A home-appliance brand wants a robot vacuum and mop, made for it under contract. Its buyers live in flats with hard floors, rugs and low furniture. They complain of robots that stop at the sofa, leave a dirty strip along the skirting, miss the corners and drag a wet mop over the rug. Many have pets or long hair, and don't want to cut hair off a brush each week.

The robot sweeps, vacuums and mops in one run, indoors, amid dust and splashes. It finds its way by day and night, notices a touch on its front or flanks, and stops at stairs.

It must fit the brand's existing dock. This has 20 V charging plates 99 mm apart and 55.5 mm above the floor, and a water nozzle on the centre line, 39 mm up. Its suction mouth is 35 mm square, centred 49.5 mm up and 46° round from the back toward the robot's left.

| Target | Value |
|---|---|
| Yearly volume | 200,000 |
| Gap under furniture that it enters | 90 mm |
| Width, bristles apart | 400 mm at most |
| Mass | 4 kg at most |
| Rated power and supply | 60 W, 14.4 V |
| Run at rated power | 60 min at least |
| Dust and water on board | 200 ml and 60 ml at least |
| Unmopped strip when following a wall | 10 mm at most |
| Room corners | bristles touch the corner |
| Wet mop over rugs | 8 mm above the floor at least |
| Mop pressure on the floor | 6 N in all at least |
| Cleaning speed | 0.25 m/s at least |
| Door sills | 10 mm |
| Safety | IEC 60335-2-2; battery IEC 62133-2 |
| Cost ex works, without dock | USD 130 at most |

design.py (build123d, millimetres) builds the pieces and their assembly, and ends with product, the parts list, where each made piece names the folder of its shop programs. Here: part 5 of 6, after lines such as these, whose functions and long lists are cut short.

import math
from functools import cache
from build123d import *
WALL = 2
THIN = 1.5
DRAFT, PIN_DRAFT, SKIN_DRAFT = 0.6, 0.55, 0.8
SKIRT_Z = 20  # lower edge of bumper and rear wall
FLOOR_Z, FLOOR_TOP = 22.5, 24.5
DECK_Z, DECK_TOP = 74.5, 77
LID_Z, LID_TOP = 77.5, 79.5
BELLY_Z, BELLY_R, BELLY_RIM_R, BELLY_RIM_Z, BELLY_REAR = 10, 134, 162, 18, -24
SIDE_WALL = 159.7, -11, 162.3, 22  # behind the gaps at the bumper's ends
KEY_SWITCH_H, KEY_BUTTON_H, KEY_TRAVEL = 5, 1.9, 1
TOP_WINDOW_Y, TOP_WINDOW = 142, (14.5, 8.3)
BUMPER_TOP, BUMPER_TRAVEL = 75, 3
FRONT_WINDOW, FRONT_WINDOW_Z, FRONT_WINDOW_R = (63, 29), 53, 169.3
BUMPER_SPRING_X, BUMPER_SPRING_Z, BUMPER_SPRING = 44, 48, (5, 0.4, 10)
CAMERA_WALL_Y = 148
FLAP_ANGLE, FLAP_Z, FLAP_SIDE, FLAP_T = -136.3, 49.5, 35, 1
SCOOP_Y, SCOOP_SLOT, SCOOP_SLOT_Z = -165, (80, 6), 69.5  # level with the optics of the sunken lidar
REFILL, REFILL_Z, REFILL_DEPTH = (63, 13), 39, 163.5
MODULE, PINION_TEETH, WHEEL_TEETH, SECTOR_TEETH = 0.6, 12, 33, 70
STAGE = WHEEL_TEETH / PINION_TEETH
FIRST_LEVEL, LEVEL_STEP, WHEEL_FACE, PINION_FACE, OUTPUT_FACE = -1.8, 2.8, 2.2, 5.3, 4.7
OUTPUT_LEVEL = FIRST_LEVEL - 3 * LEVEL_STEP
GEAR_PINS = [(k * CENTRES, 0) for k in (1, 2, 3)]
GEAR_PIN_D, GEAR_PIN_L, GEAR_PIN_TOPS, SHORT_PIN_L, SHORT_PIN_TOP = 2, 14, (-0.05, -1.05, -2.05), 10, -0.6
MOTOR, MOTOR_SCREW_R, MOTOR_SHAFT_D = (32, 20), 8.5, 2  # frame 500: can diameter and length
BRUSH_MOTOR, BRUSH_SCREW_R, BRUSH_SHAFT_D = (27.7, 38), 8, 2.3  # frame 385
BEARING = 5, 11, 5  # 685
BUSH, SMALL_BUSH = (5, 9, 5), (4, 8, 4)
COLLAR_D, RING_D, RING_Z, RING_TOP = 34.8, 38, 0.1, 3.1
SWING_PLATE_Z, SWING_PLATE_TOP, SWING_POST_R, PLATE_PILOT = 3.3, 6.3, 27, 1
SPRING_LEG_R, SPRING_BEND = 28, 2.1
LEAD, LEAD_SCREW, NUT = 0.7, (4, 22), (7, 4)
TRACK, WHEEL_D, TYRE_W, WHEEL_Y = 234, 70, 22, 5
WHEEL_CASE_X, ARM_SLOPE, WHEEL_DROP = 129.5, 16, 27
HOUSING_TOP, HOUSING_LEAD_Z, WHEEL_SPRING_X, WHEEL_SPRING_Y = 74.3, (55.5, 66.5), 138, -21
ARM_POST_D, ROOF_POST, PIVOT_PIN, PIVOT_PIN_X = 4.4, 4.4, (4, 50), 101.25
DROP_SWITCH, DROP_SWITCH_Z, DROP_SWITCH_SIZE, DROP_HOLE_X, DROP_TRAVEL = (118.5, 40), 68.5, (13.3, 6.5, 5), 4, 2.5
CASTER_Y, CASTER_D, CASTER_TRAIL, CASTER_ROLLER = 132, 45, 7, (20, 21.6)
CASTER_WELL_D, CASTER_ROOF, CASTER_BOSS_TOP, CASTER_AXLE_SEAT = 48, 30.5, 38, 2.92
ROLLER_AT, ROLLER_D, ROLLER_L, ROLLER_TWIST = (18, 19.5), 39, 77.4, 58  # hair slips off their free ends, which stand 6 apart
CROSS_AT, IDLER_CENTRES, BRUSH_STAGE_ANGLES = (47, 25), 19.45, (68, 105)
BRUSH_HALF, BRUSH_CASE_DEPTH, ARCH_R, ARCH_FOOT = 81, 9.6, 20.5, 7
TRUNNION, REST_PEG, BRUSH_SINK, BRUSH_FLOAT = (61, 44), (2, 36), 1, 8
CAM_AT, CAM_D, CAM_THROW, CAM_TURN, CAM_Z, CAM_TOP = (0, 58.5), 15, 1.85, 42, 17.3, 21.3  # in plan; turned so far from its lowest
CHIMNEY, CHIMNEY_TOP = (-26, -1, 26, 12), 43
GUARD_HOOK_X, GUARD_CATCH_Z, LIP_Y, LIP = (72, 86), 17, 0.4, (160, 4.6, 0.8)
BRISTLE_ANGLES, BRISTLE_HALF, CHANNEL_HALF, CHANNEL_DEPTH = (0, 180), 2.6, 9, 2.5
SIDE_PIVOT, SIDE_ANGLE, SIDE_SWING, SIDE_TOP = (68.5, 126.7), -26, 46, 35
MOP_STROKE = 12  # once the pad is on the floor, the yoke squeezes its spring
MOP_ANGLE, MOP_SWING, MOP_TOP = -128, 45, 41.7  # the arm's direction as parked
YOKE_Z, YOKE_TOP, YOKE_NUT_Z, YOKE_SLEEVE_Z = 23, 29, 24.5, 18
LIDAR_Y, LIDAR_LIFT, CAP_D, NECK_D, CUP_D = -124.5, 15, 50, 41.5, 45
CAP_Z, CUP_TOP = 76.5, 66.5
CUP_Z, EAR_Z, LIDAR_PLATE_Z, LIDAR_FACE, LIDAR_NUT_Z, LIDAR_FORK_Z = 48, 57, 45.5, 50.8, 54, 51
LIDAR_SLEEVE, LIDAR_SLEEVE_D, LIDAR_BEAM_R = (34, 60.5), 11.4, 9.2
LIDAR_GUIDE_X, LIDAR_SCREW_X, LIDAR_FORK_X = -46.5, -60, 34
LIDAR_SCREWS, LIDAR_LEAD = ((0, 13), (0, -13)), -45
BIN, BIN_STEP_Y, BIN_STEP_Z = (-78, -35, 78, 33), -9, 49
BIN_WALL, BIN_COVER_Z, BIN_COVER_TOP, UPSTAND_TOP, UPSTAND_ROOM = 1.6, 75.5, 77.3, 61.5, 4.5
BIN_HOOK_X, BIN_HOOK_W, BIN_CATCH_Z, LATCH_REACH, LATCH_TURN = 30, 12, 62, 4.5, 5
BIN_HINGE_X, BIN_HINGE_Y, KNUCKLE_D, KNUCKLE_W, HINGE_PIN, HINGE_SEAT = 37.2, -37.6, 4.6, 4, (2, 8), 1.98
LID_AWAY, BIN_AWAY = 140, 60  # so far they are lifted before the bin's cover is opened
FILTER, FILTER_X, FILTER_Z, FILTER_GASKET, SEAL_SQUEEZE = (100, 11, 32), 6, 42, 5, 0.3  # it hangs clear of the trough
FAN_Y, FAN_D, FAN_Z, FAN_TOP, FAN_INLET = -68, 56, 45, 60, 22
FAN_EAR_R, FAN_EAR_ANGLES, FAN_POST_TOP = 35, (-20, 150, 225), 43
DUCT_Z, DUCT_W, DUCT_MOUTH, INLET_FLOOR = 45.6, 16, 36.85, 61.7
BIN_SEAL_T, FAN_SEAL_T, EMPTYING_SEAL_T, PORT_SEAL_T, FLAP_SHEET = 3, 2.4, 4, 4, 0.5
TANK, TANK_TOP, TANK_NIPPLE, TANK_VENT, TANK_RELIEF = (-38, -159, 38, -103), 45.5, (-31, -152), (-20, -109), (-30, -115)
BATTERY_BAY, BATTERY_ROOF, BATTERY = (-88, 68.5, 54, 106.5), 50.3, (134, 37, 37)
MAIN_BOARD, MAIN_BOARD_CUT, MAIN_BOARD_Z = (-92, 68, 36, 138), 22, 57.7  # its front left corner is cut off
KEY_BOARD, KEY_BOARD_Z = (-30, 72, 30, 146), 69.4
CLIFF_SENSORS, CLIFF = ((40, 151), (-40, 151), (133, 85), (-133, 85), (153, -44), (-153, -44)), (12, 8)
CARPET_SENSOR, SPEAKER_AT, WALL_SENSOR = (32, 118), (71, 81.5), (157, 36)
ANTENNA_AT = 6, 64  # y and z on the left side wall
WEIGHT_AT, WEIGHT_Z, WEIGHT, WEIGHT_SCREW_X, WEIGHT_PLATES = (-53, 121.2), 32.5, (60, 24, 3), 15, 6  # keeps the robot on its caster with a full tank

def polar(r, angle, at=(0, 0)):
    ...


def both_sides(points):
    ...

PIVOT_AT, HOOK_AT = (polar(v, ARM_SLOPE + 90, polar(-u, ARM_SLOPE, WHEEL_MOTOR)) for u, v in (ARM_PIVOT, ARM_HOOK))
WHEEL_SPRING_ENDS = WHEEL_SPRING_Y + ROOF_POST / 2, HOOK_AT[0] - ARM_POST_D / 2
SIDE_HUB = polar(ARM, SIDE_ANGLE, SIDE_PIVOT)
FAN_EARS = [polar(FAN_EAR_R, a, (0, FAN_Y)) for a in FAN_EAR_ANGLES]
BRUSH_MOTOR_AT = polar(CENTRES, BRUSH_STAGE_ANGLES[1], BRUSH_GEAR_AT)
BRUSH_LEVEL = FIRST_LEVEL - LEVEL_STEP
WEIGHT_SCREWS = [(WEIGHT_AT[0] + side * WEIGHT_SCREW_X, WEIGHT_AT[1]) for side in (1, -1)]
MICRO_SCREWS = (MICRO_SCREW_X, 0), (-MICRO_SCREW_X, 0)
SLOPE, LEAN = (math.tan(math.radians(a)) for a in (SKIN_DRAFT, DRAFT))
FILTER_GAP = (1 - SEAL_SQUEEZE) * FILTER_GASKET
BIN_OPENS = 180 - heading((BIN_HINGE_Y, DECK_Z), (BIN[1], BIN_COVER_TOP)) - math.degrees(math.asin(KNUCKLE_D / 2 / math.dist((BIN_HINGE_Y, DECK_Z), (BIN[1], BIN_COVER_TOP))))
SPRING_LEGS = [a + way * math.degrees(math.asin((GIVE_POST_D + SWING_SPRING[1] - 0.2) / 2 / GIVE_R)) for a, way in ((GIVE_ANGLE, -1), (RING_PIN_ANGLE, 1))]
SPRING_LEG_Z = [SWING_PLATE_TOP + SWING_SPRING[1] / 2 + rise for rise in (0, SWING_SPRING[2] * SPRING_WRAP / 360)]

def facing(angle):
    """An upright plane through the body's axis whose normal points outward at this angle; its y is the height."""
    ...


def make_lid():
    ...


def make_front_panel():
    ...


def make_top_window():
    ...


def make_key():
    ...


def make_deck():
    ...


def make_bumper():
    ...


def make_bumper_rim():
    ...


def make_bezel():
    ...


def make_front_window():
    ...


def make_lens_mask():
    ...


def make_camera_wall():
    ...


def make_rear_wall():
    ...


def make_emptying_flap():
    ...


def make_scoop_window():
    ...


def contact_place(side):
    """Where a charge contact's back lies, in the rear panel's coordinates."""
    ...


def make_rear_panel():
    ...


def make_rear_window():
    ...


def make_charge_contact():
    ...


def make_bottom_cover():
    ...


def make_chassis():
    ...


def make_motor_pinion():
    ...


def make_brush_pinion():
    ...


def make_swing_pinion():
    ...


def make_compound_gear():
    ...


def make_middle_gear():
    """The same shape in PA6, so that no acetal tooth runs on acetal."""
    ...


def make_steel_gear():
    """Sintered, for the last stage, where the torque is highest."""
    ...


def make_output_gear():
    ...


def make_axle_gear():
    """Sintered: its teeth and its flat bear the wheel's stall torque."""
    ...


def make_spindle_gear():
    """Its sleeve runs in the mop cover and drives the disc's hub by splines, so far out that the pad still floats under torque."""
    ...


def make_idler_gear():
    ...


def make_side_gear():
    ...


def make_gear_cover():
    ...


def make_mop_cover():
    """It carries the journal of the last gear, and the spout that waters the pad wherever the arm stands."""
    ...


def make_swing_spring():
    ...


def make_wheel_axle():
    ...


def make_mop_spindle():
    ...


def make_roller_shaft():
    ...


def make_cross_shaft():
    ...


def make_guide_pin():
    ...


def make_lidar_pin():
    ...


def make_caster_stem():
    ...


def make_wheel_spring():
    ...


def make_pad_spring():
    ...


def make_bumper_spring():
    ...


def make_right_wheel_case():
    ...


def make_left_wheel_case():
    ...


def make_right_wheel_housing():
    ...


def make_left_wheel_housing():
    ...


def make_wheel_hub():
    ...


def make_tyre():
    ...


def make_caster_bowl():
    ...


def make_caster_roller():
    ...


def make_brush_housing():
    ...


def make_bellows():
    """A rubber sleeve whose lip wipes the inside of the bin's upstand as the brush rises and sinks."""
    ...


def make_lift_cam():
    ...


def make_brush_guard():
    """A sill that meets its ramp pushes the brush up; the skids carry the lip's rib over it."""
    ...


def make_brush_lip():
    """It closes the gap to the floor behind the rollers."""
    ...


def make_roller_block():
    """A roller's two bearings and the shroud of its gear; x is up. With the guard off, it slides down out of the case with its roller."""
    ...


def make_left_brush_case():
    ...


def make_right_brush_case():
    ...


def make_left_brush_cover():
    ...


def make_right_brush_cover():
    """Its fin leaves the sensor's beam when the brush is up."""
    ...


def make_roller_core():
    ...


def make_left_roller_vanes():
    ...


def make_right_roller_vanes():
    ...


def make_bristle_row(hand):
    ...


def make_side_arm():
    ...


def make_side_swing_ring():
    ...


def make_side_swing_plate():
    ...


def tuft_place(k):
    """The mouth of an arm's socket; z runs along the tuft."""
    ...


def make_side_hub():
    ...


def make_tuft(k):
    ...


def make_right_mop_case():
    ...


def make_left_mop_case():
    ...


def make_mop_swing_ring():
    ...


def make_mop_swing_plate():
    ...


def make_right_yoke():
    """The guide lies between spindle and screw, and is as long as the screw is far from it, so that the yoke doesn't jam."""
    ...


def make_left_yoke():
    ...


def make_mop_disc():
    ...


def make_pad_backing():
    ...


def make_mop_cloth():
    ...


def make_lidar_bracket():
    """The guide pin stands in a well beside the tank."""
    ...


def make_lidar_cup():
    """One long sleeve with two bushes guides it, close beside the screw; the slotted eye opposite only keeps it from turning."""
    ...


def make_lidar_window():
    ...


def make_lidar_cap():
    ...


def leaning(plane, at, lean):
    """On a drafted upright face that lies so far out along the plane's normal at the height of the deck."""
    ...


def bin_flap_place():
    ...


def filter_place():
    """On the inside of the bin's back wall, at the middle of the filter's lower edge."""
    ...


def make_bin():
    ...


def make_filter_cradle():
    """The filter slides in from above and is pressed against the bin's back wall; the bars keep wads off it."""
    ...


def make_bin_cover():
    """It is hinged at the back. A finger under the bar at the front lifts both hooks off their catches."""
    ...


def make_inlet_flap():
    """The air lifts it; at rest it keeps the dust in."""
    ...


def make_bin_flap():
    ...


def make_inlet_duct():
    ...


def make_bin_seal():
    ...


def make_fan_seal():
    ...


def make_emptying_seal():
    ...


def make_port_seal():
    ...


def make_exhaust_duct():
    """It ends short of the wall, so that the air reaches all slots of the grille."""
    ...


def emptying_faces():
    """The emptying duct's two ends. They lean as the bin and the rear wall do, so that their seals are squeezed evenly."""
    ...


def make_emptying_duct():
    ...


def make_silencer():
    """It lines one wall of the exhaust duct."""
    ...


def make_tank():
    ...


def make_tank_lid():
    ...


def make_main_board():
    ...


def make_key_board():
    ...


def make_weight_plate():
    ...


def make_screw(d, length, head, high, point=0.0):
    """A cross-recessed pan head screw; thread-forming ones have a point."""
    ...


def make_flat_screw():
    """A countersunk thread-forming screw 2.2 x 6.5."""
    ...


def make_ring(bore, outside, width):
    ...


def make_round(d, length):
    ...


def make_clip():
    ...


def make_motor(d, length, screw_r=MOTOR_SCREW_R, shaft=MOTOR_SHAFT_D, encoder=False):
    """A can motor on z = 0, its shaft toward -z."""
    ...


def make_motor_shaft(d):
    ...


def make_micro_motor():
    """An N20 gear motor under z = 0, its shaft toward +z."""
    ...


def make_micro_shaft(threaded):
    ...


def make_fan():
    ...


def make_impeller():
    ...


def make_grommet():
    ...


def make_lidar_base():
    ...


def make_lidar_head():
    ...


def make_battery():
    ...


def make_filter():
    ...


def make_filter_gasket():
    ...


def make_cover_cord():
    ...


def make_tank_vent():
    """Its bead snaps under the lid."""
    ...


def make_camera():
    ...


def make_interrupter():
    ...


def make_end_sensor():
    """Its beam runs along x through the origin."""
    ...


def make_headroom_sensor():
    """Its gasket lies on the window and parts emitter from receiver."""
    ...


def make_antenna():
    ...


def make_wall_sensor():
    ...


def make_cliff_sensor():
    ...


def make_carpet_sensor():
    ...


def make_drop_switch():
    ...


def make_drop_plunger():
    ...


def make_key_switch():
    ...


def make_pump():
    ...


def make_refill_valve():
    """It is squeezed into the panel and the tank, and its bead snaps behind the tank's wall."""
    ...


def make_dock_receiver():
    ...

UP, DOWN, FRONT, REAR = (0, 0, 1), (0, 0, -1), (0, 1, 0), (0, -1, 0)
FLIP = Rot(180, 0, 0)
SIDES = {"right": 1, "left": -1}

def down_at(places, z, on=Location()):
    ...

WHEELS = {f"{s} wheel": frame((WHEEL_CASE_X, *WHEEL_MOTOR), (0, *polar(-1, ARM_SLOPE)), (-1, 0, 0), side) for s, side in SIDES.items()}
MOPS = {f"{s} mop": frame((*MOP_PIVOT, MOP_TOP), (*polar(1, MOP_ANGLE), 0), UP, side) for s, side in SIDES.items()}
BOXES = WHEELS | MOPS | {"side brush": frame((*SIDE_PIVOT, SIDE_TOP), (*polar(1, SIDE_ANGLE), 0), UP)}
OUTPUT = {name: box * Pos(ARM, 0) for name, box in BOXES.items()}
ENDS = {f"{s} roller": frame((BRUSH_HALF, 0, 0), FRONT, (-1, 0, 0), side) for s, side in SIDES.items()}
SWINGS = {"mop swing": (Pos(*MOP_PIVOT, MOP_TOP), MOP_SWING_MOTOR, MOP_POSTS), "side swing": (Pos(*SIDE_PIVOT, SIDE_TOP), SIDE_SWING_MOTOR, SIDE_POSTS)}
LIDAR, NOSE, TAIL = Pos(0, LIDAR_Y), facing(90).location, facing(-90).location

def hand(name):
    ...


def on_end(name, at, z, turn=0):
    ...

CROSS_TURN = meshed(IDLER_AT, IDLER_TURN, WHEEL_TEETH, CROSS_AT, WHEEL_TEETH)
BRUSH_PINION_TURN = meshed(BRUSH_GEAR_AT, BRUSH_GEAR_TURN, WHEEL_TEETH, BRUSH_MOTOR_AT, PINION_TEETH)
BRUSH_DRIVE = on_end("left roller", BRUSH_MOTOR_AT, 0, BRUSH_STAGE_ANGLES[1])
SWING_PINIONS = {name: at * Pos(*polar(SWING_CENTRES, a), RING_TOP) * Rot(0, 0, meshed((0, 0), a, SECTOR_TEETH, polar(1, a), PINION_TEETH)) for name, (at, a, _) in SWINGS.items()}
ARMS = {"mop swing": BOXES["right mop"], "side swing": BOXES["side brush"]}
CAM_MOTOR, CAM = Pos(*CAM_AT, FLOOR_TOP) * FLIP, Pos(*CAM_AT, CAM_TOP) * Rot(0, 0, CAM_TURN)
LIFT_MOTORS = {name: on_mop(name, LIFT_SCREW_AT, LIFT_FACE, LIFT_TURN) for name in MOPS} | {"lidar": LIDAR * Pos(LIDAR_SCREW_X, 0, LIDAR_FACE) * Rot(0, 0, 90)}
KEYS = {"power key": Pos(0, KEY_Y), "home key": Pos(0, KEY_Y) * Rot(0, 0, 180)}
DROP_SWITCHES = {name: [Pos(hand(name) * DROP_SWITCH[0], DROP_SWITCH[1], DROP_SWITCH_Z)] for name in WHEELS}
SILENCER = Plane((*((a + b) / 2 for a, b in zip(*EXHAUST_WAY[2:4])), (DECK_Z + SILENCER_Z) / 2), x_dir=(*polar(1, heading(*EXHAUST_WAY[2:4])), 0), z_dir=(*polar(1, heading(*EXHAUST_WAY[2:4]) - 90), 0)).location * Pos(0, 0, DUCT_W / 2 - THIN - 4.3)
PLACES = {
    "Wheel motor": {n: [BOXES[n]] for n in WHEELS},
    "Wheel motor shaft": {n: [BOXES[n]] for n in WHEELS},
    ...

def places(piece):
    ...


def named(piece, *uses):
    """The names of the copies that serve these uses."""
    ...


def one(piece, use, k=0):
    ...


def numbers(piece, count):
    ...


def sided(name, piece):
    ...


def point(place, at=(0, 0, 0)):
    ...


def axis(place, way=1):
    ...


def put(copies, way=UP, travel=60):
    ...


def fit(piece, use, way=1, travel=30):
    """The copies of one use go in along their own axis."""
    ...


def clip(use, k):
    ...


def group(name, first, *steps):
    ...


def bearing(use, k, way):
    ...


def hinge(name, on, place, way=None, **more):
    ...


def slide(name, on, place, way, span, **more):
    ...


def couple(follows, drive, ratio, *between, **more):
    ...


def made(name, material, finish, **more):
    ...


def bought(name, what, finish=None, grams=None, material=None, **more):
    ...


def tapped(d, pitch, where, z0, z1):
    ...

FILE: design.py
def describe():
    """Pieces, bodies, joints, drives and the order of assembly."""
    white, grey, black, dark = "#f4f4f4 plastic", "#b9bbbd plastic", "#161616 plastic", "#0c0a0c plastic"
    pieces = {}
    for material, finish, names in (
        ("PC-ABS", white, "Chassis, Deck, Bottom cover, Bumper, Bumper rim, Bezel"),
        ("ABS", white, "Lid, Front panel, Rear wall, Rear panel"),
        ("ABS", "#d9dadc plastic", "Lidar cap"),
        ("ABS", grey, "Brush housing, Brush guard, Roller core, Camera wall, Inlet duct, Exhaust duct, Emptying duct, Right wheel housing, Left wheel housing"),
        ("acetal (POM)", grey, "Right wheel case, Left wheel case, Right mop case, Left mop case, Right brush case, Left brush case, Roller block, Lidar bracket"),
        ("PC-ABS", grey, "Mop disc"),
        ("ABS", black, "Lidar cup"),
        ("ABS", "clear", "Bin, Bin cover, Filter cradle"),
        ("PP", white, "Tank, Tank lid"),
        ("PC", dark, "Top window, Front window, Rear window, Lidar window"),
        ("PC", "#9a9a9c plastic", "Lens mask"),
        ("PC", "#c4c5c8 plastic", "Scoop window"),
        ("PC", white, "Key"),
        ("acetal (POM)", white, "Side arm, Gear cover, Mop cover, Lift cam, Compound gear, Idler gear, Right yoke, Left yoke, Mop swing plate, Side swing plate, Right brush cover, Left brush cover"),
        ("acetal (POM)", "#3a3a3c plastic", "Wheel hub"),
        ("PA6", "#e6dfc8 plastic", "Motor pinion, Brush pinion, Swing pinion, Middle gear, Output gear, Side gear"),
        ("PA6-GF30", black, "Spindle gear"),
        ("PBT-GF30", black, "Mop swing ring, Side swing ring"),
        ("sintered steel", "steel", "Steel gear, Axle gear"),
        ("PA6", white, "Caster bowl"),
        ("PA6", black, "Caster roller"),
        ("PA6", "#3c3c3e plastic", "Side hub"),
        ("TPU", white, "Emptying flap"),
        ("TPU", "black rubber", "Tyre"),
        ("rubber NR", "black rubber", "Left roller vanes"),
        ("rubber NR", "#d0281e rubber", "Right roller vanes"),
        ("rubber EPDM", "black rubber", "Bellows, Bin flap, Inlet flap, Brush lip"),
        ("foam", "black foam", "Bin seal, Fan seal, Emptying seal, Port seal, Silencer"),
        ("fabric", "black fabric", "Pad backing"),
        ("felt", "#8e8e98 felt", "Mop cloth"),
        ("stainless steel 303", "stainless steel", "Wheel axle, Mop spindle, Roller shaft, Cross shaft"),
        ("stainless steel 304", "stainless steel", "Guide pin, Lidar pin, Caster stem"),
        ("spring steel", "steel", "Wheel spring, Pad spring, Bumper spring, Swing spring"),
        ("galvanised steel DX51D", "zinc steel", "Weight plate"),
        ("FR4", "green", "Main board, Key board"),
    ):
        for name in names.split(", "):
            pieces |= made(name, material, finish)
    pieces |= made("Charge contact", "brass C260", "nickel", flexible=True)
    pieces |= made("Mop spindle", "stainless steel 430", "stainless steel")

    for name, what, grams, r in (
        ("Wheel motor", "brushed DC motor 500, 32 x 20, with knurled shaft and Hall encoder, 14.4 V, 6000 rpm, 5.5 mN m, stall 1.1 A", 58, MOTOR_SCREW_R),
        ("Spin motor", "brushed DC motor 500, 32 x 20, with knurled shaft, 14.4 V, 13000 rpm, 4.5 mN m, stall 2 A", 52, MOTOR_SCREW_R),
        ("Brush motor", "brushed DC motor 385 with knurled shaft, 14.4 V, 11000 rpm, 9 mN m, stall 3.4 A", 75, BRUSH_SCREW_R),
    ):
        pieces |= bought(name, what, "zinc steel", grams, "steel", threads=tapped(2.5, 0.45, [(0, r), (0, -r)], 0, 4)) | bought(f"{name} shaft", what, "steel", 0.6, "steel")
    micro_threads = tapped(1.6, 0.35, MICRO_SCREWS, 0, -2.5)
    swing, lift = "micro metal gear motor N20, 12 V, 30 rpm, 0.06 N m", "lead screw gear motor N20 with M4 screw and knurled heat-set nut, 12 V, 1000 rpm, 0.006 N m"
    fan, lidar = "brushless fan motor with scroll, driver and sleeved grommets, 14.4 V 45 W, 18500 Pa", "time-of-flight lidar scanner with its brushless motor, 5 V 1 W, 6 rev/s"
    switch, microswitch, bristles = "soft-push SMD key switch, 6 square, 5 high, 1 mm travel, 1.6 N", "long-stroke microswitch 13.3 x 6.5 x 5, trips at 0.8 of 2.5 mm, 0.1 A", "nylon bristle"
    air_filter = "pleated E11 air filter 100 x 32 x 11 with its foam gasket"
    for entry in (
        bought("Swing motor", swing, "zinc steel", 8.5, "steel", threads=micro_threads),
        bought("Swing motor shaft", swing, "steel", 1, "steel"),
        bought("Cam motor", swing, "zinc steel", 8.5, "steel", threads=micro_threads),
        bought("Cam motor shaft", swing, "steel", 1, "steel"),
        bought("Lift motor", lift, "zinc steel", 8.5, "steel", threads=micro_threads),
        bought("Lift screw", lift, "steel", 2.5, "steel"),
        bought("Lift nut", lift, "brass", 0.9, "brass"),
        bought("Fan", fan, "#d8d8e4 plastic", 135, "PC"),
        bought("Impeller", fan, black, 18, "PPS"),
        bought("Fan grommet", fan, "black rubber", 0.3, "rubber"),
        bought("Lidar base", lidar, black, 24, "PC", threads=tapped(2, 0.4, LIDAR_SCREWS, CUP_Z + THIN, CUP_Z + THIN + 4)),
        bought("Lidar head", lidar, black, 14, "PC"),
        bought("Battery", "lithium-ion pack 4S2P 18650, 14.4 V 5200 mAh, with protection board and thermistor", "#2a4fa8 plastic", 395),
        bought("Camera", "camera module with structured-light projector, 5 V 1.5 W", black, 16, threads=tapped(2, 0.4, both_sides([(22, FRONT_WINDOW_Z)]), CAMERA_WALL_Y + WALL, CAMERA_WALL_Y + WALL + 4)),
        bought("Wall sensor", "infrared wall distance sensor, 3.3 V", dark, 6),
        bought("Cliff sensor", "infrared cliff sensor, 3.3 V", dark, 2),
        bought("Carpet sensor", "ultrasonic carpet sensor, 5 V", black, 4),
        bought("Dock receiver", "infrared receiver module, 3.3 V", black, 1.5),
        bought("Bumper sensor", "slotted photo interrupter, 3.3 V", black, 0.6),
        bought("End sensor", "slotted photo interrupter 6.4 x 4.2 x 5.4, 3.3 V", black, 0.2),
        bought("Headroom sensor", "time-of-flight range sensor module with light-tight gasket, 3.3 V", black, 0.3),
        bought("Antenna", "self-adhesive foil antenna 25 x 9, 2.4 GHz, with U.FL coaxial lead", black, 0.5),
        bought("Drop switch", microswitch, black, 0.55),
        bought("Drop switch plunger", microswitch, white, 0.05),
        bought("Key switch", switch, black, 0.25),
        bought("Key switch button", switch, grey, 0.03),
        bought("Speaker", "potted voice loudspeaker, 20 across, 8 ohm 1 W", "zinc steel", 2.6),
        bought("Pump", "twin peristaltic micro pump, 12 V 1.5 W", white, 28),
        bought("Refill valve", "silicone duckbill valve", "#e8e8e8 rubber", 0.6, "silicone"),
        bought("Tank vent", "snap-in silicone vent plug with water-tight membrane", "#e8e8e8 rubber", 0.1, "silicone"),
        bought("Relief valve", "snap-in silicone umbrella valve, opens at 10 kPa", "#e8e8e8 rubber", 0.1, "silicone"),
        bought("Filter", air_filter, "#eeeadf plastic", 9),
        bought("Filter gasket", air_filter, "black foam", 0.5, "foam"),
        bought("Cover cord", "self-adhesive foam sealing cord 1.6 x 1.4, joined to a ring", "black foam", 0.3, "foam"),
        bought("Caster axle", "stainless steel axle 3 x 32, knurled at one end", "stainless steel", 1.8, "stainless steel 303"),
        bought("Hinge pin", "stainless steel hinge pin 2 x 8, knurled at one end", "stainless steel", 0.2, "stainless steel 303"),
        bought("Short tuft", f"{bristles} tuft with barbed root, short", "#8a8a8a plastic", 0.2, "PA6", flexible=True),
        bought("Long tuft", f"{bristles} tuft with barbed root, long", "#8a8a8a plastic", 0.2, "PA6", flexible=True),
        bought("Right bristles", f"{bristles} strip, left-hand spiral", black, 0.6, "PA6", flexible=True),
        bought("Left bristles", f"{bristles} strip, right-hand spiral", black, 0.6, "PA6", flexible=True),
        bought("Flat screw", "countersunk thread-forming screw ISO 7050 ST2.2 x 6.5", "zinc steel", 0.2, "steel", threads=[{"male": True, "d": 2.2, "pitch": -0.8, "from": [0, 0, -0.8], "to": [0, 0, -6.5]}]),
        bought("Bush", "sintered bronze bush 5 x 9 x 5", "bronze", 1.45, "sintered bronze"),
        bought("Small bush", "sintered bronze bush 4 x 8 x 4", "bronze", 1, "sintered bronze"),
    ):
        pieces |= entry
    for name, what in {  # the machine screws have a locking patch
        "Bearing outer ring": "BEARING 685", "Bearing inner ring": "BEARING 685", "Clip": "DIN6799 4", "Washer": "ISO7089 M5", "Magnet": "MAGNET 6x2",
        "Gear pin": "ISO2338 2x14", "Short gear pin": "ISO2338 2x10", "Pivot pin": "ISO2338 4x50",
        "Screw": "TAPPING 2.9x9.5", "Belly screw": "TAPPING 2.9x13", "Fan screw": "TAPPING 2.9x13", "Weight screw": "TAPPING 2.9x25", "Small screw": "TAPPING 2.2x6.5", "Switch screw": "TAPPING 2.2x9.5",
        "Motor screw": "ISO7045 M2.5x4", "Micro screw": "ISO7045 M1.6x3", "Sensor screw": "ISO7045 M2x5",
    }.items():
        pieces |= bought(name, what)

    bodies, joins, joints, couples, stops, followers, springs, drives, order = {"frame": ["Chassis-1"]}, [], [], [], [], [], [], [], []

    def join(how, copies, to):
        joins.extend([copy, to, how] for copy in ([copies] if isinstance(copies, str) else copies))

    def drive(joint, fixed, moving, rated, peak, speed):
        drives.append({"joint": joint, "by": [fixed, moving], "rated": rated, "peak": peak, "speed": speed})

    def gear_train(n, case, carrier, output, last, seats, way, last_step=None):
        """Motor, pinion, three compound gears and cover of one gearbox; gives its steps of assembly."""
        kind, cover, box = "Wheel motor" if n in WHEELS else "Spin motor", "Mop cover" if n in MOPS else "Gear cover", BOXES[n]
        motor, shaft, pinion, gears = one(kind, n), one(f"{kind} shaft", n), one("Motor pinion", n), [one(f"{stage} gear", n) for stage in ("Compound", "Middle", "Steel")]
        bodies.setdefault(carrier, []).extend([case, motor, one(cover, n), *named("Gear pin", n), *named("Motor screw", n), *named("Flat screw", n)])
        chain = [(f"{n} rotor", pinion), *((f"{n} gear {k + 1}", gear) for k, gear in enumerate(gears)), (output, last)]
        for k, ((body, gear), (after, other)) in enumerate(zip(chain, chain[1:])):
            bodies[body] = [gear] + [shaft] * (k == 0)
            joints.append(hinge(body, carrier, box * Pos(*GEAR_PINS[k - 1], FIRST_LEVEL - (k - 1) * LEVEL_STEP) if k else box, way))
            couples.append(couple(body, after, -STAGE, gear, other))
        join("press", pinion, shaft)
        under = axis(box, -1)
        steps = [*seats, fit("Gear pin", n, -1), put([motor, shaft], axis(box), 20), fit("Motor screw", n), fit("Motor pinion", n, -1)]
        return [*steps, *(put(gear, under, 25) for gear in gears), last_step or put(last, under, 25), fit(cover, n, -1), fit("Flat screw", n)]

    def screw_lift(n, joint, carrier, holder, nut_holder):
        """A micro motor whose screw drives a slide; gives its steps of assembly."""
        motor, screw, nut = (one(piece, n) for piece in ("Lift motor", "Lift screw", "Lift nut"))
        bodies.setdefault(carrier, []).extend([motor, *named("Micro screw", n), *named("Guide pin", n), *named("End sensor", n)])
        bodies[f"{n} lift screw"] = [screw]
        joints.append(hinge(f"{n} lift screw", carrier, LIFT_MOTORS[n]))
        couples.append(couple(f"{n} lift screw", joint, -360 / LEAD, screw, nut, unit=True))
        join("press", nut, nut_holder)
        join("press", named("Guide pin", n) + named("End sensor", n), holder)
        drive(joint, motor, screw, 12, 30, 10)
        return [put([motor, screw], DOWN, 45), fit("Micro screw", n), put(named("End sensor", n), UP, 15)]

    for n in WHEELS:
        arm, case, housing, inward = f"{n} arm", sided(n, "wheel case"), sided(n, "wheel housing"), axis(BOXES[n])
        axle, hub, tyre, gear, pin, spring = (one(piece, n) for piece in ("Wheel axle", "Wheel hub", "Tyre", "Axle gear", "Pivot pin", "Wheel spring"))
        x = hand(n) * WHEEL_SPRING_X
        joints += [hinge(arm, "frame", Pos(hand(n) * TRACK / 2, *PIVOT_AT), (1, 0, 0), range=[0, WHEEL_DROP], lifted=True), hinge(n, arm, Pos(hand(n) * TRACK / 2, WHEEL_Y, WHEEL_D / 2), (1, 0, 0))]
        steps = gear_train(n, case, arm, n, gear, [bearing(n, 0, 1)], (1, 0, 0), put(f"@{n} axle", axis(BOXES[n], -1), 50))
        bodies[arm] += named("Bearing outer ring", n)
        bodies[n] = [axle, hub, tyre, gear, *named("Clip", n), *named("Bearing inner ring", n)]
        join("press", [hub, gear], axle)
        join("overmould", tyre, hub)
        join("press", named("Bearing outer ring", n), case)
        join("press", pin, housing)
        stops += [{"joint": arm, "at": 0, "between": [case, housing]}, {"joint": arm, "at": WHEEL_DROP, "between": [case, "Chassis-1"]}]
        springs.append({"copy": spring, "from": ["frame", [x, WHEEL_SPRING_ENDS[0], HOOK_AT[1]]], "to": [arm, [x, WHEEL_SPRING_ENDS[1], HOOK_AT[1]]]})
        drop, switch_parts = f"{n} drop switch", [one("Drop switch plunger", n), one("Drop switch", n)]
        bodies[drop] = switch_parts[:1]
        joints.append(slide(drop, "frame", DROP_SWITCHES[n][0] * Pos(0, 2, -3), REAR, [0, DROP_TRAVEL]))
        stops += [{"joint": drop, "at": at, "between": switch_parts} for at in (0, DROP_TRAVEL)]
        followers.append({"joint": drop, "between": [switch_parts[0], case], "toward": -1})
        drive(n, one("Wheel motor", n), one("Wheel motor shaft", n), 0.25, 0.48, 490)
        order += [
            group(f"{n} and tyre", hub, put(tyre, inward, 30)),
            group(f"{n} axle", axle, put(gear, inward, 45)),
            group(arm, case, *steps, clip(n, 0), put(f"@{n} and tyre", inward, 30), clip(n, 1)),
            group(f"{n} module", housing, put(switch_parts, DOWN), fit("Switch screw", n, 1, 55), put(f"@{arm}", DOWN, 75), put(pin, axis(BOXES[n], -1), 55), put(spring, UP, 15)),
        ]

    for n in MOPS:
        case, yoke, carrier, lift = sided(n, "mop case"), sided(n, "yoke"), "mop give" if hand(n) > 0 else "frame", f"{n} lift"
        spindle, plate, gear, magnet = (one(piece, n) for piece in ("Mop spindle", "Mop disc", "Spindle gear", "Magnet"))
        steps = gear_train(n, case, carrier, f"{n} last gear", gear, [fit("Bush", n)], UP) + screw_lift(n, lift, carrier, case, yoke)
        joints += [slide(lift, carrier, OUTPUT[n] * Pos(0, 0, YOKE_Z), UP, [-MOP_STROKE, 0]), hinge(n, lift, OUTPUT[n] * Pos(0, 0, YOKE_Z)), hinge(f"{n} last gear", carrier, PLACES["Spindle gear"][n][0])]
        couples.append(couple(f"{n} last gear", n, 1, gear, plate))
        bodies[carrier] += named("Bush", n)
        bodies[lift], bodies[f"{n} last gear"] = [yoke, one("Lift nut", n)], [gear]
        bodies[n] = [spindle, plate, magnet, *(copy for piece in ("Clip", "Washer", "Pad spring", "Pad backing", "Mop cloth") for copy in named(piece, n))]
        join("press", named("Bush", n), case)
        join("glue", magnet, plate)
        join("magnet", magnet, spindle)
        join("glue", one("Pad backing", n), plate)  # hook and loop
        join("sew", one("Mop cloth", n), one("Pad backing", n))
        stops += [{"joint": lift, "at": 0, "between": [yoke, one("Guide pin", n)]}, {"joint": lift, "at": -MOP_STROKE, "between": [yoke, case]}]
        drive(n, one("Spin motor", n), one("Spin motor shaft", n), 0.2, 0.43, 1200)
        sprung = [put(spindle, UP, 65), clip(n, 0), put(one("Washer", n)), put(one("Pad spring", n)), put(one("Washer", n, 1))]
        order += [
            group(f"{n} yoke", yoke, fit("Lift nut", n, -1)),
            group(f"{n} drive", case, *steps, *sprung, put(f"@{n} yoke", UP, 25), fit("Guide pin", n, 1, 35), clip(n, 1)),
            group(f"{n} pad", plate, put(magnet, DOWN), put(one("Pad backing", n), DOWN), put(one("Mop cloth", n), DOWN)),
        ]

    n = "side brush"
    order.append(group("side arm", "Side arm-1", *gear_train(n, "Side arm-1", "side give", n, "Side gear-1", [], UP)))
    order.append(group(n, "Side hub-1", *(put(tuft, axis(tuft_place(k).location), 10) for k, tuft in enumerate(("Short tuft-1", "Long tuft-1")))))
    joints.append(hinge(n, "side give", OUTPUT[n] * Pos(0, 0, OUTPUT_LEVEL)))
    bodies[n] = ["Side gear-1", "Side hub-1", "Short tuft-1", "Long tuft-1", *named("Small screw", "side hub")]
    join("press", ["Short tuft-1", "Long tuft-1"], "Side hub-1")
    drive(n, one("Spin motor", n), one("Spin motor shaft", n), 0.15, 0.18, 900)  # its bridge limits the current to 0.49 A

    for n, case, span in (("mop swing", "Right mop case-1", MOP_SWING), ("side swing", "Side arm-1", SIDE_SWING)):
        motor, shaft, pinion, spring = (one(piece, n) for piece in ("Swing motor", "Swing motor shaft", "Swing pinion", "Swing spring"))
        ring, plate, give = f"{n.capitalize()} ring-1", f"{n.capitalize()} plate-1", n.replace("swing", "give")
        joints += [hinge(n, "frame", SWINGS[n][0] * Pos(0, 0, SWING_PLATE_Z), range=[0, span]), hinge(f"{n} pinion", "frame", SWING_PINIONS[n])]
        joints.append(hinge(give, n, SWINGS[n][0] * Pos(0, 0, RING_TOP), range=[-span, 0], after={n: span}))
        bodies[n], bodies[f"{n} pinion"] = [ring], [pinion, shaft]
        couples.append(couple(f"{n} pinion", n, -SECTOR_TEETH / PINION_TEETH, pinion, ring))
        stops.append({"joint": give, "at": 0, "between": [case, ring]})
        tips = [point(ARMS[n], (*polar(SPRING_LEG_R, a), z)) for a, z in zip(SPRING_LEGS, SPRING_LEG_Z)]
        springs.append({"copy": spring, "from": [give, tips[0]], "to": [n, tips[1]]})
        join("press", pinion, shaft)
        drive(n, motor, shaft, 0.3, 0.5, 30)
        order.append(group(f"{n} drive", plate, put([motor, shaft]), fit("Micro screw", n), put(pinion, DOWN)))

    stops += [{"joint": "mop swing", "at": at, "between": ["Right mop case-1", "Chassis-1"]} for at in (0, MOP_SWING)]

    across, tray = (1, 0, 0), "brush float"  # its weight presses the rollers on the floor, until the cam lifts them
    joints += [hinge(tray, "frame", Pos(0, *TRUNNION), (-1, 0, 0), range=[-BRUSH_SINK, BRUSH_FLOAT], lifted=True), hinge("cross shaft", tray, Pos(0, *CROSS_AT), across)]
    joints += [hinge("brush gear", tray, PLACES["Compound gear"]["brush"][0], across), hinge("brush rotor", tray, BRUSH_DRIVE, across)]
    stops += [{"joint": tray, "at": at, "between": ["Left brush cover-1", other]} for at, other in ((-BRUSH_SINK, "Chassis-1"), (BRUSH_FLOAT, "Deck-1"))]
    joints.append(hinge("brush lift", "frame", CAM))
    bodies["brush lift"] = ["Lift cam-1", "Cam motor shaft-1"]
    followers.append({"joint": tray, "between": ["Brush housing-1", "Lift cam-1"], "toward": -1})
    join("press", "Lift cam-1", "Cam motor shaft-1")
    drive("brush lift", "Cam motor-1", "Cam motor shaft-1", 0.06, 0.09, 180)
    bodies[tray] = ["Brush housing-1", "Brush guard-1", "Brush lip-1", "Bellows-1", "Brush motor-1", *named("Motor screw", "brush")]
    bodies["cross shaft"], bodies["brush gear"], bodies["brush rotor"] = ["Cross shaft-1"], named("Compound gear", "brush"), ["Brush motor shaft-1", "Brush pinion-1"]
    couples += [couple("brush gear", "cross shaft", -STAGE, one("Compound gear", "brush"), one("Output gear", "left roller", 1))]
    couples += [couple("brush rotor", "brush gear", -STAGE, "Brush pinion-1", one("Compound gear", "brush"))]
    join("press", "Brush pinion-1", "Brush motor shaft-1")
    join("glue", "Bellows-1", "Brush housing-1")
    join("snap", ["Brush housing-1", "Right brush case-1", "Left brush case-1"], "Brush guard-1")
    join("glue", "Brush lip-1", "Brush guard-1")
    order.append(group("guard", "Brush guard-1", put("Brush lip-1", DOWN)))
    drive("left roller", "Brush motor-1", "Brush motor shaft-1", 0.05, 0.15, 7500)
    brush_steps = [put("Bellows-1"), put("Cross shaft-1", FRONT)]
    for n in ENDS:
        case, cover, vanes, idler, left = sided(n, "brush case"), sided(n, "brush cover"), sided(n, "roller vanes"), f"{n} idler", hand(n) < 0
        rows, (gear, cross_gear), inward, outward = numbers(sided(n, "bristles")[:-2], 2), named("Output gear", n), axis(ENDS[n]), axis(ENDS[n], -1)
        shaft, core, block, idler_gear = (one(piece, n) for piece in ("Roller shaft", "Roller core", "Roller block", "Idler gear"))
        joints += [hinge(n, tray, on_end(n, ROLLER_AT, 10), across), hinge(idler, tray, PLACES["Idler gear"][n][0], across)]
        bodies[tray] += [case, cover, block, *named("Small screw", n, f"{n} cover"), *(copy for piece in ("Short gear pin", "Bush", "Bearing outer ring") for copy in named(piece, n))]
        bodies[n], bodies[idler] = [shaft, core, vanes, gear, *rows, *named("Clip", n), *named("Bearing inner ring", n)], [idler_gear]
        bodies["cross shaft"].append(cross_gear)
        chain = [(n, gear), (idler, idler_gear), ("cross shaft", cross_gear)][:: 1 if left else -1]
        couples += [couple(b, a, -1, second, first) for (a, first), (b, second) in zip(chain, chain[1:])]
        join("press", named("Bush", n), case)
        join("press", named("Bearing outer ring", n), block)
        join("press", [gear, core], shaft)
        join("press", cross_gear, "Cross shaft-1")
        join("glue", [core, *rows], vanes)
        motor = [put(["Brush motor-1", "Brush motor shaft-1"], inward), fit("Motor screw", "brush"), put("Brush pinion-1", outward, 30)] * left
        order.append(group(f"{n} body", core, put(vanes, inward, 85), *(put(row, way, 15) for row, way in zip(rows, (FRONT, REAR)))))
        order.append(group(n, block, bearing(n, 0, -1), bearing(n, 1, 1), put([shaft], outward), clip(n, 0), put(f"@{n} body", inward, 45), put(gear, outward)))
        order.append(group(f"{n} end", case, fit("Bush", n, -1), fit("Short gear pin", n, -1), *motor))
        brush_steps += [put(f"@{n} end", outward, 50), fit("Small screw", n), put(f"@{n}", DOWN), *[fit("Compound gear", "brush", -1)] * left, put(cross_gear, outward), put(idler_gear, outward), put(cover, outward), fit("Small screw", f"{n} cover")]
    order.append(group("main brush", "Brush housing-1", *brush_steps))

    joints += [slide("lidar lift", "frame", LIDAR * Pos(LIDAR_GUIDE_X, 0, EAR_Z), UP, [0, LIDAR_LIFT]), hinge("lidar scan", "lidar lift", LIDAR * Pos(0, 0, CUP_TOP)), hinge("fan", "frame", Pos(0, FAN_Y, FAN_Z))]
    bodies["lidar lift"] = ["Lidar cup-1", "Lidar base-1", "Lidar window-1", "Lidar cap-1", one("Lift nut", "lidar"), *named("Small bush"), *named("Sensor screw", "lidar")]
    bodies["lidar scan"], bodies["fan"] = ["Lidar head-1"], ["Impeller-1"]
    stops += [{"joint": "lidar lift", "at": 0, "between": ["Lidar cup-1", "Lidar bracket-1"]}, {"joint": "lidar lift", "at": LIDAR_LIFT, "between": [one("Small bush", "lidar", 1), "Lidar pin-1"]}]
    join("press", named("Small bush"), "Lidar cup-1")
    join("press", "Lidar pin-1", "Lidar bracket-1")
    join("glue", ["Lidar cup-1", "Lidar cap-1"], "Lidar window-1")
    drive("lidar scan", "Lidar base-1", "Lidar head-1", 0.002, 0.005, 2160)
    drive("fan", "Fan-1", "Impeller-1", 0.004, 0.007, 450000)
    order.append(group("turret", "Lidar cup-1", *(put(bush, way, 15) for bush, way in zip(named("Small bush"), (DOWN, UP))), fit("Lift nut", "lidar", -1), put(["Lidar base-1", "Lidar head-1"]), fit("Sensor screw", "lidar"), put("Lidar window-1"), put("Lidar cap-1")))
    order.append(group("lidar", "Lidar bracket-1", *screw_lift("lidar", "lidar lift", "frame", "Lidar bracket-1", "Lidar cup-1"), put("@turret", UP, 35), put("Lidar pin-1", UP, 55), fit("Guide pin", "lidar", 1, 35)))

    joints += [hinge("caster", "frame", Pos(0, CASTER_Y, CASTER_ROOF)), hinge("caster roller", "caster", Pos(0, CASTER_Y - CASTER_TRAIL, CASTER_ROLLER[0] / 2), across)]
    bodies["caster"], bodies["caster roller"] = ["Caster bowl-1", "Caster stem-1", "Caster axle-1"], ["Caster roller-1"]
    join("press", ["Caster stem-1", "Caster axle-1"], "Caster bowl-1")
    order.append(group("caster", "Caster bowl-1", put("Caster roller-1", DOWN), put("Caster axle-1", across, 40)))

    joints.append(slide("bumper", "frame", Pos(0, 0, SKIRT_Z), REAR, [0, BUMPER_TRAVEL]))
    bodies["bumper"] = ["Bumper-1", "Bumper rim-1", "Bezel-1", "Front window-1", "Lens mask-1", *named("Small screw", "rim")]
    stops += [{"joint": "bumper", "at": at, "between": ["Bumper-1", "Bottom cover-1"]} for at in (0, BUMPER_TRAVEL)]
    for k, (x, z) in enumerate(both_sides([(-BUMPER_SPRING_X, BUMPER_SPRING_Z)])):
        springs.append({"copy": f"Bumper spring-{k + 1}", "from": ["frame", [x, CAMERA_WALL_Y + WALL, z]], "to": ["bumper", [x, CAMERA_WALL_Y + WALL + BUMPER_SPRING[2], z]]})
    join("glue", ["Bumper-1", "Front window-1"], "Bezel-1")
    join("glue", "Lens mask-1", "Front window-1")
    order.append(group("bumper", "Bumper-1", put("Bezel-1", REAR, 30), put("Front window-1", FRONT), put("Lens mask-1", FRONT), put("Bumper rim-1"), fit("Small screw", "rim", 1, 55)))
    order.append(group("camera", "Camera wall-1", put("Camera-1", FRONT), fit("Sensor screw", "camera"), put(numbers("Bumper spring", 2), FRONT)))

    for n in KEYS:
        joints.append(slide(n, "frame", PLACES["Key switch button"][n][0], DOWN, [0, KEY_TRAVEL]))
        bodies[n] = [one("Key", n), one("Key switch button", n)]
        stops += [{"joint": n, "at": 0, "between": [one("Key", n), "Front panel-1"]}, {"joint": n, "at": KEY_TRAVEL, "between": [one("Key switch button", n), one("Key switch", n)]}]
        join("rests", one("Key", n), one("Key switch button", n))
    ducts = ["Inlet duct-1", "Exhaust duct-1", "Emptying duct-1"]
    join("solder", named("Key switch"), "Key board-1")
    join("glue", ["Front panel-1", "Headroom sensor-1"], "Top window-1")
    join("glue", named("Magnet", "deck") + named("Bumper sensor"), "Deck-1")
    join("weld", ducts, "Deck-1")
    join("glue", ["Emptying seal-1", "Port seal-1"], "Emptying duct-1")
    join("glue", ["Bin seal-1", "Fan seal-1"], "Inlet duct-1")
    join("glue", "Silencer-1", "Exhaust duct-1")
    order.append(group("key board", "Key board-1", *(put([one("Key switch", n), one("Key switch button", n)]) for n in KEYS)))
    order.append(group("front panel", "Front panel-1", put("Top window-1", DOWN), put("Headroom sensor-1", DOWN), *(put(key, DOWN) for key in named("Key"))))
    order.append(group("exhaust", "Exhaust duct-1", put("Silencer-1")))
    deck_steps = [put("Inlet duct-1", DOWN), put("Bin seal-1", DOWN), put("Fan seal-1", DOWN), put("@exhaust", DOWN), put("Emptying duct-1", DOWN), put(["Emptying seal-1", "Port seal-1"], DOWN), put(named("Magnet", "deck")), put(named("Bumper sensor"), DOWN)]
    order.append(group("deck", "Deck-1", *deck_steps, put("@front panel"), fit("Small screw", "panel"), put("@key board", DOWN), fit("Small screw", "key board")))

    joints += [slide("lid", "frame", Pos(0, 0, LID_Z), UP, [0, LID_AWAY], loose=True), slide("bin", "frame", Pos(0, 0, DECK_Z), UP, [0, BIN_AWAY], loose=True, after={"lid": LID_AWAY})]
    joints.append(hinge("bin cover", "bin", Pos(0, BIN_HINGE_Y, DECK_Z), across, range=[0, round(BIN_OPENS, 1)], holds_by="hand", after={"lid": LID_AWAY, "bin": BIN_AWAY, "bin latch": LATCH_TURN}))
    stops.append({"joint": "bin cover", "at": round(BIN_OPENS, 1), "between": ["Bin cover-1", "Bin-1"]})
    bodies["lid"], bodies["bin cover"] = ["Lid-1", *named("Magnet", "lid")], ["Bin cover-1", "Cover cord-1"]
    bodies["bin"] = ["Bin-1", "Filter cradle-1", "Filter-1", "Filter gasket-1", "Bin flap-1", "Inlet flap-1", *named("Hinge pin")]
    join("glue", named("Magnet", "lid"), "Lid-1")
    join("press", named("Hinge pin"), "Bin-1")
    join("weld", "Filter cradle-1", "Bin-1")
    join("glue", "Cover cord-1", "Bin cover-1")
    join("glue", "Filter gasket-1", "Filter-1")
    join("rests", "Filter-1", "Filter cradle-1")
    join("glue", ["Bin flap-1", "Inlet flap-1"], "Bin-1")  # each along one edge
    order += [group("lid", "Lid-1", put(named("Magnet", "lid"), DOWN)), group("filter", "Filter-1", put("Filter gasket-1", REAR)), group("bin cover", "Bin cover-1", put("Cover cord-1", DOWN))]
    order.append(group("bin", "Bin-1", put("Bin flap-1", REAR), put("Inlet flap-1"), put("Filter cradle-1"), put("@filter", (0, -LEAN, 1)), put("@bin cover"), *(fit("Hinge pin", s, 1, 12) for s in SIDES)))

    join("weld", "Tank lid-1", "Tank-1")
    join("glue", ["Rear window-1"], "Rear panel-1")
    join("glue", "Dock receiver-1", "Rear window-1")
    join("press", "Refill valve-1", "Rear panel-1")
    join("press", "Tank vent-1", "Tank lid-1")
    join("press", "Relief valve-1", "Tank-1")
    join("clamp", numbers("Charge contact", 2), "Rear panel-1")
    join("glue", "Scoop window-1", "Rear wall-1")
    join("glue", "Emptying flap-1", "Rear wall-1")  # along its top edge
    join("press", numbers("Cliff sensor", len(CLIFF_SENSORS)) + named("End sensor", "brush", *SWINGS), "Chassis-1")
    join("glue", ["Wall sensor-1", "Carpet sensor-1", "Speaker-1", "Antenna-1"], "Chassis-1")
    contacts = [put(f"Charge contact-{k + 1}", axis(TAIL * contact_place(side)), 15) for k, side in enumerate((1, -1))]
    order += [
        group("tank", "Tank-1", put("Relief valve-1", DOWN), put("Tank lid-1"), put("Tank vent-1")),
        group("rear panel", "Rear panel-1", put("Rear window-1", REAR), put("Dock receiver-1", FRONT), put("Refill valve-1", REAR), *contacts),
        group("rear wall", "Rear wall-1", put("Scoop window-1", REAR), put("Emptying flap-1", axis(facing(FLAP_ANGLE).location), 15)),
        {"put": ["Chassis-1"]},
        put([*numbers("Cliff sensor", len(CLIFF_SENSORS)), *named("End sensor", "brush", *SWINGS), "Carpet sensor-1", "Wall sensor-1", "Speaker-1"]),
        put("Antenna-1", across, 20),
        put(["Cam motor-1", "Cam motor shaft-1"]),
        fit("Micro screw", "brush lift"),
        put("Lift cam-1", DOWN),
        put("@caster", DOWN),
        put("Caster stem-1"),
        *(put(plate) for plate in numbers("Weight plate", WEIGHT_PLATES)),
        put(numbers("Weight screw", 2)),
        put("@tank"),
        put("@rear panel", REAR, 40),
        fit("Screw", "rear panel"),
        put("@left mop drive"),
        fit("Screw", "left mop"),
        put("@right mop drive"),
        put("@side arm"),
        *(step for n in SWINGS for step in (put(bodies[n]), put(f"@{n} drive"), fit("Screw", n), put(named("Swing spring", n)))),
        put("@main brush", UP, 70),
        *(put(f"@{n} module", UP, 80) for n in WHEELS),
        fit("Screw", "housings"),
        put(["Fan-1", "Impeller-1", *numbers("Fan grommet", 3)]),
        put(numbers("Fan screw", 3)),
        put("Pump-1"),
        fit("Screw", "pump"),
        put("@lidar"),
        fit("Screw", "lidar"),
        put("@camera"),
        put("Main board-1"),
        fit("Small screw", "main board"),
        put("@rear wall", UP, 65),
        fit("Screw", "rear wall"),
        put("@deck"),
        fit("Screw", "towers", 1, 50),
        put("@bumper", FRONT, 190),
        put("Battery-1", DOWN),
        put("Bottom cover-1", DOWN),
        fit("Belly screw", "belly"),
        put("@guard", DOWN),
        put("@side brush", DOWN),
        fit("Small screw", "side hub"),
        *(put(f"@{n} pad", DOWN) for n in MOPS),
        put("@bin"),
        put("@lid"),
    ]
    return dict(pieces=pieces, bodies=bodies, joins=joins, joints=joints, couples=couples, stops=stops, followers=followers, springs=springs, drives=drives, order=order)


if __name__ == "__main__":

    def copies(piece, shape):
        return [at * shape for at in places(piece)]

    def spread(shape, where):
        return [at * shape for at in where]

    motor_shaft, side_hub = make_motor_shaft(MOTOR_SHAFT_D), Pos(SIDE_HUB)
    micro_motor, rollers = make_micro_motor(), {name.split()[0]: at[0] for name, at in PLACES["Roller core"].items()}
    assembly = Compound(children=[
        Location() * make_chassis(),  # Chassis-1
        Location() * make_bottom_cover(),  # Bottom cover-1
        Location() * make_deck(),  # Deck-1
        Location() * make_lid(),  # Lid-1
        Location() * make_front_panel(),  # Front panel-1
        Pos(0, TOP_WINDOW_Y, LID_Z) * make_top_window(),  # Top window-1
        Pos(0, TOP_WINDOW_Y, LID_Z + 0.6) * make_headroom_sensor(),  # Headroom sensor-1
        *copies("Key", make_key()),  # Key
        Location() * make_bumper(),  # Bumper-1
        Location() * make_bumper_rim(),  # Bumper rim-1
        NOSE * make_bezel(),  # Bezel-1
        NOSE * make_front_window(),  # Front window-1
        NOSE * make_lens_mask(),  # Lens mask-1
        NOSE * make_camera_wall(),  # Camera wall-1
        NOSE * make_camera(),  # Camera-1
        *spread(make_bumper_spring(), down_at(both_sides([(BUMPER_SPRING_X, BUMPER_SPRING_Z)]), CAMERA_WALL_Y + WALL, NOSE)),  # Bumper spring
        *copies("Bumper sensor", make_interrupter()),  # Bumper sensor
        Location() * make_rear_wall(),  # Rear wall-1
        facing(FLAP_ANGLE).location * make_emptying_flap(),  # Emptying flap-1
        TAIL * Pos(0, SCOOP_SLOT_Z, -SCOOP_Y - 1.7) * make_scoop_window(),  # Scoop window-1
        TAIL * make_rear_panel(),  # Rear panel-1
        TAIL * make_rear_window(),  # Rear window-1
        TAIL * make_dock_receiver(),  # Dock receiver-1
        TAIL * Pos(0, REFILL_Z) * make_refill_valve(),  # Refill valve-1
        *spread(make_charge_contact(), [TAIL * contact_place(side) for side in (1, -1)]),  # Charge contact
        *copies("Wheel motor", make_motor(*MOTOR, encoder=True)),  # Wheel motor
        *copies("Wheel motor shaft", motor_shaft),  # Wheel motor shaft
        *copies("Spin motor", make_motor(*MOTOR)),  # Spin motor
        *copies("Spin motor shaft", motor_shaft),  # Spin motor shaft
        *copies("Motor pinion", make_motor_pinion()),  # Motor pinion
        *copies("Compound gear", make_compound_gear()),  # Compound gear
        *copies("Middle gear", make_middle_gear()),  # Middle gear
        *copies("Steel gear", make_steel_gear()),  # Steel gear
        *copies("Axle gear", make_axle_gear()),  # Axle gear

        *copies("Output gear", make_output_gear()),  # Output gear
        *copies("Gear pin", make_round(GEAR_PIN_D, GEAR_PIN_L)),  # Gear pin
        *copies("Gear cover", make_gear_cover()),  # Gear cover
        *copies("Mop cover", make_mop_cover()),  # Mop cover
        *copies("Bearing outer ring", make_ring(7.1, BEARING[1], BEARING[2])),  # Bearing outer ring
        *copies("Bearing inner ring", make_ring(BEARING[0], 6.9, BEARING[2])),  # Bearing inner ring
        *copies("Bush", make_ring(BUSH[0] + 0.04, *BUSH[1:])),  # Bush
        *copies("Clip", make_clip()),  # Clip
        BOXES["right wheel"] * make_right_wheel_case(),  # Right wheel case-1
        BOXES["left wheel"] * make_left_wheel_case(),  # Left wheel case-1
        Location() * make_right_wheel_housing(),  # Right wheel housing-1
        Location() * make_left_wheel_housing(),  # Left wheel housing-1
        *copies("Wheel axle", make_wheel_axle()),  # Wheel axle
        *copies("Wheel hub", make_wheel_hub()),  # Wheel hub
        *copies("Tyre", make_tyre()),  # Tyre
        *copies("Pivot pin", make_round(*PIVOT_PIN)),  # Pivot pin
        *copies("Wheel spring", make_wheel_spring()),  # Wheel spring
        *copies("Drop switch", make_drop_switch()),  # Drop switch
        *copies("Drop switch plunger", make_drop_plunger()),  # Drop switch plunger
        Pos(0, CASTER_Y) * make_caster_bowl(),  # Caster bowl-1
        Pos(0, CASTER_Y, CASTER_BOSS_TOP + 0.2) * make_caster_stem(),  # Caster stem-1
        Pos(0, CASTER_Y - CASTER_TRAIL, CASTER_ROLLER[0] / 2) * Rot(0, 90, 0) * make_caster_roller(),  # Caster roller-1
        Pos(-16, CASTER_Y - CASTER_TRAIL, CASTER_ROLLER[0] / 2) * Rot(0, 90, 0) * make_round(3, 32),  # Caster axle-1
        Location() * make_brush_housing(),  # Brush housing-1
        Location() * make_brush_guard(),  # Brush guard-1
        NOSE * Pos(0, ARCH_FOOT - WALL - LIP[1] / 2, LIP_Y) * make_brush_lip(),  # Brush lip-1
        Pos(0, 0, CHIMNEY_TOP) * make_bellows(),  # Bellows-1
        ENDS["right roller"] * make_right_brush_case(),  # Right brush case-1
        ENDS["left roller"] * make_left_brush_case(),  # Left brush case-1
        ENDS["right roller"] * make_right_brush_cover(),  # Right brush cover-1
        ENDS["left roller"] * make_left_brush_cover(),  # Left brush cover-1
        BRUSH_DRIVE * make_motor(*BRUSH_MOTOR, BRUSH_SCREW_R, BRUSH_SHAFT_D),  # Brush motor-1
        BRUSH_DRIVE * make_motor_shaft(BRUSH_SHAFT_D),  # Brush motor shaft-1
        on_end("left roller", BRUSH_MOTOR_AT, FIRST_LEVEL + 0.1, BRUSH_PINION_TURN) * make_brush_pinion(),  # Brush pinion-1
        CAM_MOTOR * micro_motor,  # Cam motor-1
        CAM * Pos(0, 0, FLOOR_TOP - CAM_TOP) * FLIP * make_micro_shaft(False),  # Cam motor shaft-1
        CAM * make_lift_cam(),  # Lift cam-1
        on_end("left roller", CROSS_AT, BRUSH_LEVEL - OUTPUT_FACE, CROSS_TURN) * make_cross_shaft(),  # Cross shaft-1
        *copies("Idler gear", make_idler_gear()),  # Idler gear
        *copies("Short gear pin", make_round(GEAR_PIN_D, SHORT_PIN_L)),  # Short gear pin
        *copies("Roller block", make_roller_block()),  # Roller block
        *copies("Roller shaft", make_roller_shaft()),  # Roller shaft
        *copies("Roller core", make_roller_core()),  # Roller core
        rollers["right"] * make_right_roller_vanes(),  # Right roller vanes-1
        rollers["left"] * make_left_roller_vanes(),  # Left roller vanes-1
        *spread(make_bristle_row(-1), [rollers["right"] * Rot(0, 0, a) for a in BRISTLE_ANGLES]),  # Right bristles
        *spread(make_bristle_row(1), [rollers["left"] * Rot(0, 0, a) for a in BRISTLE_ANGLES]),  # Left bristles
        BOXES["side brush"] * make_side_arm(),  # Side arm-1
        OUTPUT["side brush"] * Pos(0, 0, OUTPUT_LEVEL) * make_side_gear(),  # Side gear-1
        SWINGS["side swing"][0] * make_side_swing_plate(),  # Side swing plate-1
        side_hub * make_side_hub(),  # Side hub-1
        side_hub * tuft_place(0).location * make_tuft(0),  # Short tuft-1
        side_hub * tuft_place(1).location * make_tuft(1),  # Long tuft-1
        *copies("Swing motor", micro_motor),  # Swing motor
        *copies("Swing motor shaft", make_micro_shaft(False)),  # Swing motor shaft
        *copies("Swing pinion", make_swing_pinion()),  # Swing pinion
        ARMS["side swing"] * make_side_swing_ring(),  # Side swing ring-1
        ARMS["mop swing"] * make_mop_swing_ring(),  # Mop swing ring-1
        *copies("Swing spring", make_swing_spring()),  # Swing spring
        *copies("End sensor", make_end_sensor()),  # End sensor
        BOXES["right mop"] * make_right_mop_case(),  # Right mop case-1
        BOXES["left mop"] * make_left_mop_case(),  # Left mop case-1
        BOXES["right mop"] * make_right_yoke(),  # Right yoke-1
        BOXES["left mop"] * make_left_yoke(),  # Left yoke-1
        SWINGS["mop swing"][0] * make_mop_swing_plate(),  # Mop swing plate-1
        *copies("Spindle gear", make_spindle_gear()),  # Spindle gear
        *copies("Mop spindle", make_mop_spindle()),  # Mop spindle
        *copies("Pad spring", make_pad_spring()),  # Pad spring
        *copies("Washer", make_ring(5.3, 10, 1)),  # Washer
        *copies("Mop disc", make_mop_disc()),  # Mop disc
        *copies("Pad backing", make_pad_backing()),  # Pad backing
        *copies("Mop cloth", make_mop_cloth()),  # Mop cloth
        *copies("Magnet", make_round(6, 2)),  # Magnet
        *copies("Lift motor", micro_motor),  # Lift motor
        *copies("Lift screw", make_micro_shaft(True)),  # Lift screw
        *copies("Lift nut", make_ring(LEAD_SCREW[0], *NUT)),  # Lift nut
        *copies("Guide pin", make_guide_pin()),  # Guide pin
        LIDAR * make_lidar_bracket(),  # Lidar bracket-1
        LIDAR * Pos(LIDAR_GUIDE_X, 0, LIDAR_SLEEVE[1] + LIDAR_LIFT) * make_lidar_pin(),  # Lidar pin-1
        *copies("Small bush", make_ring(SMALL_BUSH[0] + 0.04, *SMALL_BUSH[1:])),  # Small bush
        LIDAR * make_lidar_cup(),  # Lidar cup-1
        LIDAR * make_lidar_window(),  # Lidar window-1
        LIDAR * make_lidar_cap(),  # Lidar cap-1
        LIDAR * make_lidar_base(),  # Lidar base-1
        LIDAR * make_lidar_head(),  # Lidar head-1
        Location() * make_bin(),  # Bin-1
        Location() * make_bin_cover(),  # Bin cover-1
        *copies("Hinge pin", make_round(*HINGE_PIN)),  # Hinge pin
        Pos(0, 0, BIN_COVER_Z) * FLIP * Pos(0, -BIN[1] - BIN[3]) * make_cover_cord(),  # Cover cord-1
        bin_flap_place() * make_bin_flap(),  # Bin flap-1
        Pos(0, 0, UPSTAND_TOP) * make_inlet_flap(),  # Inlet flap-1
        filter_place() * make_filter_cradle(),  # Filter cradle-1
        filter_place() * Pos(0, 0, FILTER_GAP) * make_filter(),  # Filter-1
        filter_place() * Pos(0, 0, FILTER_GAP - FILTER_GASKET) * make_filter_gasket(),  # Filter gasket-1
        Location() * make_inlet_duct(),  # Inlet duct-1
        leaning(NOSE, -DUCT_MOUTH, DRAFT) * make_bin_seal(),  # Bin seal-1
        Pos(0, FAN_Y, INLET_FLOOR - FAN_SEAL_T) * make_fan_seal(),  # Fan seal-1
        Location() * make_fan(),  # Fan-1
        Pos(0, FAN_Y) * make_impeller(),  # Impeller-1
        *spread(make_grommet(), down_at(FAN_EARS, FAN_POST_TOP)),  # Fan grommet
        Location() * make_exhaust_duct(),  # Exhaust duct-1
        SILENCER * make_silencer(),  # Silencer-1
        Location() * make_emptying_duct(),  # Emptying duct-1
        emptying_faces()[0] * make_emptying_seal(),  # Emptying seal-1
        emptying_faces()[1] * make_port_seal(),  # Port seal-1
        Location() * make_tank(),  # Tank-1
        Location() * make_tank_lid(),  # Tank lid-1
        Pos(*TANK_VENT, TANK_TOP) * make_tank_vent(),  # Tank vent-1
        Pos(*TANK_RELIEF, FLOOR_TOP) * FLIP * make_tank_vent(),  # Relief valve-1
        Location() * make_pump(),  # Pump-1
        Pos(BATTERY_BAY[0] + 0.6 + BATTERY[0] / 2, (BATTERY_BAY[1] + BATTERY_BAY[3]) / 2, BELLY_Z + WALL + 1) * make_battery(),  # Battery-1
        Pos(0, 0, MAIN_BOARD_Z) * make_main_board(),  # Main board-1
        Pos(0, 0, KEY_BOARD_Z) * make_key_board(),  # Key board-1
        leaning(facing(0).location, -SIDE_WALL[0] - (DECK_Z - FLOOR_TOP) * LEAN, -DRAFT) * Pos(ANTENNA_AT) * make_antenna(),  # Antenna-1
        *copies("Key switch", make_key_switch()),  # Key switch
        *copies("Key switch button", make_round(3.5, KEY_BUTTON_H)),  # Key switch button
        *spread(make_cliff_sensor(), down_at(CLIFF_SENSORS, 0)),  # Cliff sensor
        Pos(CARPET_SENSOR) * make_carpet_sensor(),  # Carpet sensor-1
        Pos(WALL_SENSOR) * make_wall_sensor(),  # Wall sensor-1
        Pos(*SPEAKER_AT, FLOOR_TOP) * make_round(20, 4),  # Speaker-1
        *spread(make_weight_plate(), [Pos(*WEIGHT_AT, WEIGHT_Z + k * WEIGHT[2]) for k in range(WEIGHT_PLATES)]),  # Weight plate
        *copies("Screw", make_screw(2.9, 9.5, 5.5, 2.4, 2.3)),  # Screw
        *copies("Belly screw", make_screw(2.9, 13, 5.5, 2.4, 2.3)),  # Belly screw
        *spread(make_screw(2.9, 13, 5.5, 2.4, 2.3), down_at(FAN_EARS, FAN_POST_TOP + 6)),  # Fan screw
        *spread(make_screw(2.9, 25, 5.5, 2.4, 2.3), down_at(WEIGHT_SCREWS, WEIGHT_Z + WEIGHT_PLATES * WEIGHT[2])),  # Weight screw
        *copies("Small screw", make_screw(2.2, 6.5, 4.2, 1.8, 1.8)),  # Small screw
        *copies("Switch screw", make_screw(2.2, 9.5, 4.2, 1.8, 1.8)),  # Switch screw
        *copies("Flat screw", make_flat_screw()),  # Flat screw
        *copies("Motor screw", make_screw(2.5, 4, 5, 2.1)),  # Motor screw
        *copies("Micro screw", make_screw(1.6, 3, 3.2, 1.3)),  # Micro screw
        *copies("Sensor screw", make_screw(2, 5, 4, 1.6)),  # Sensor screw
    ])
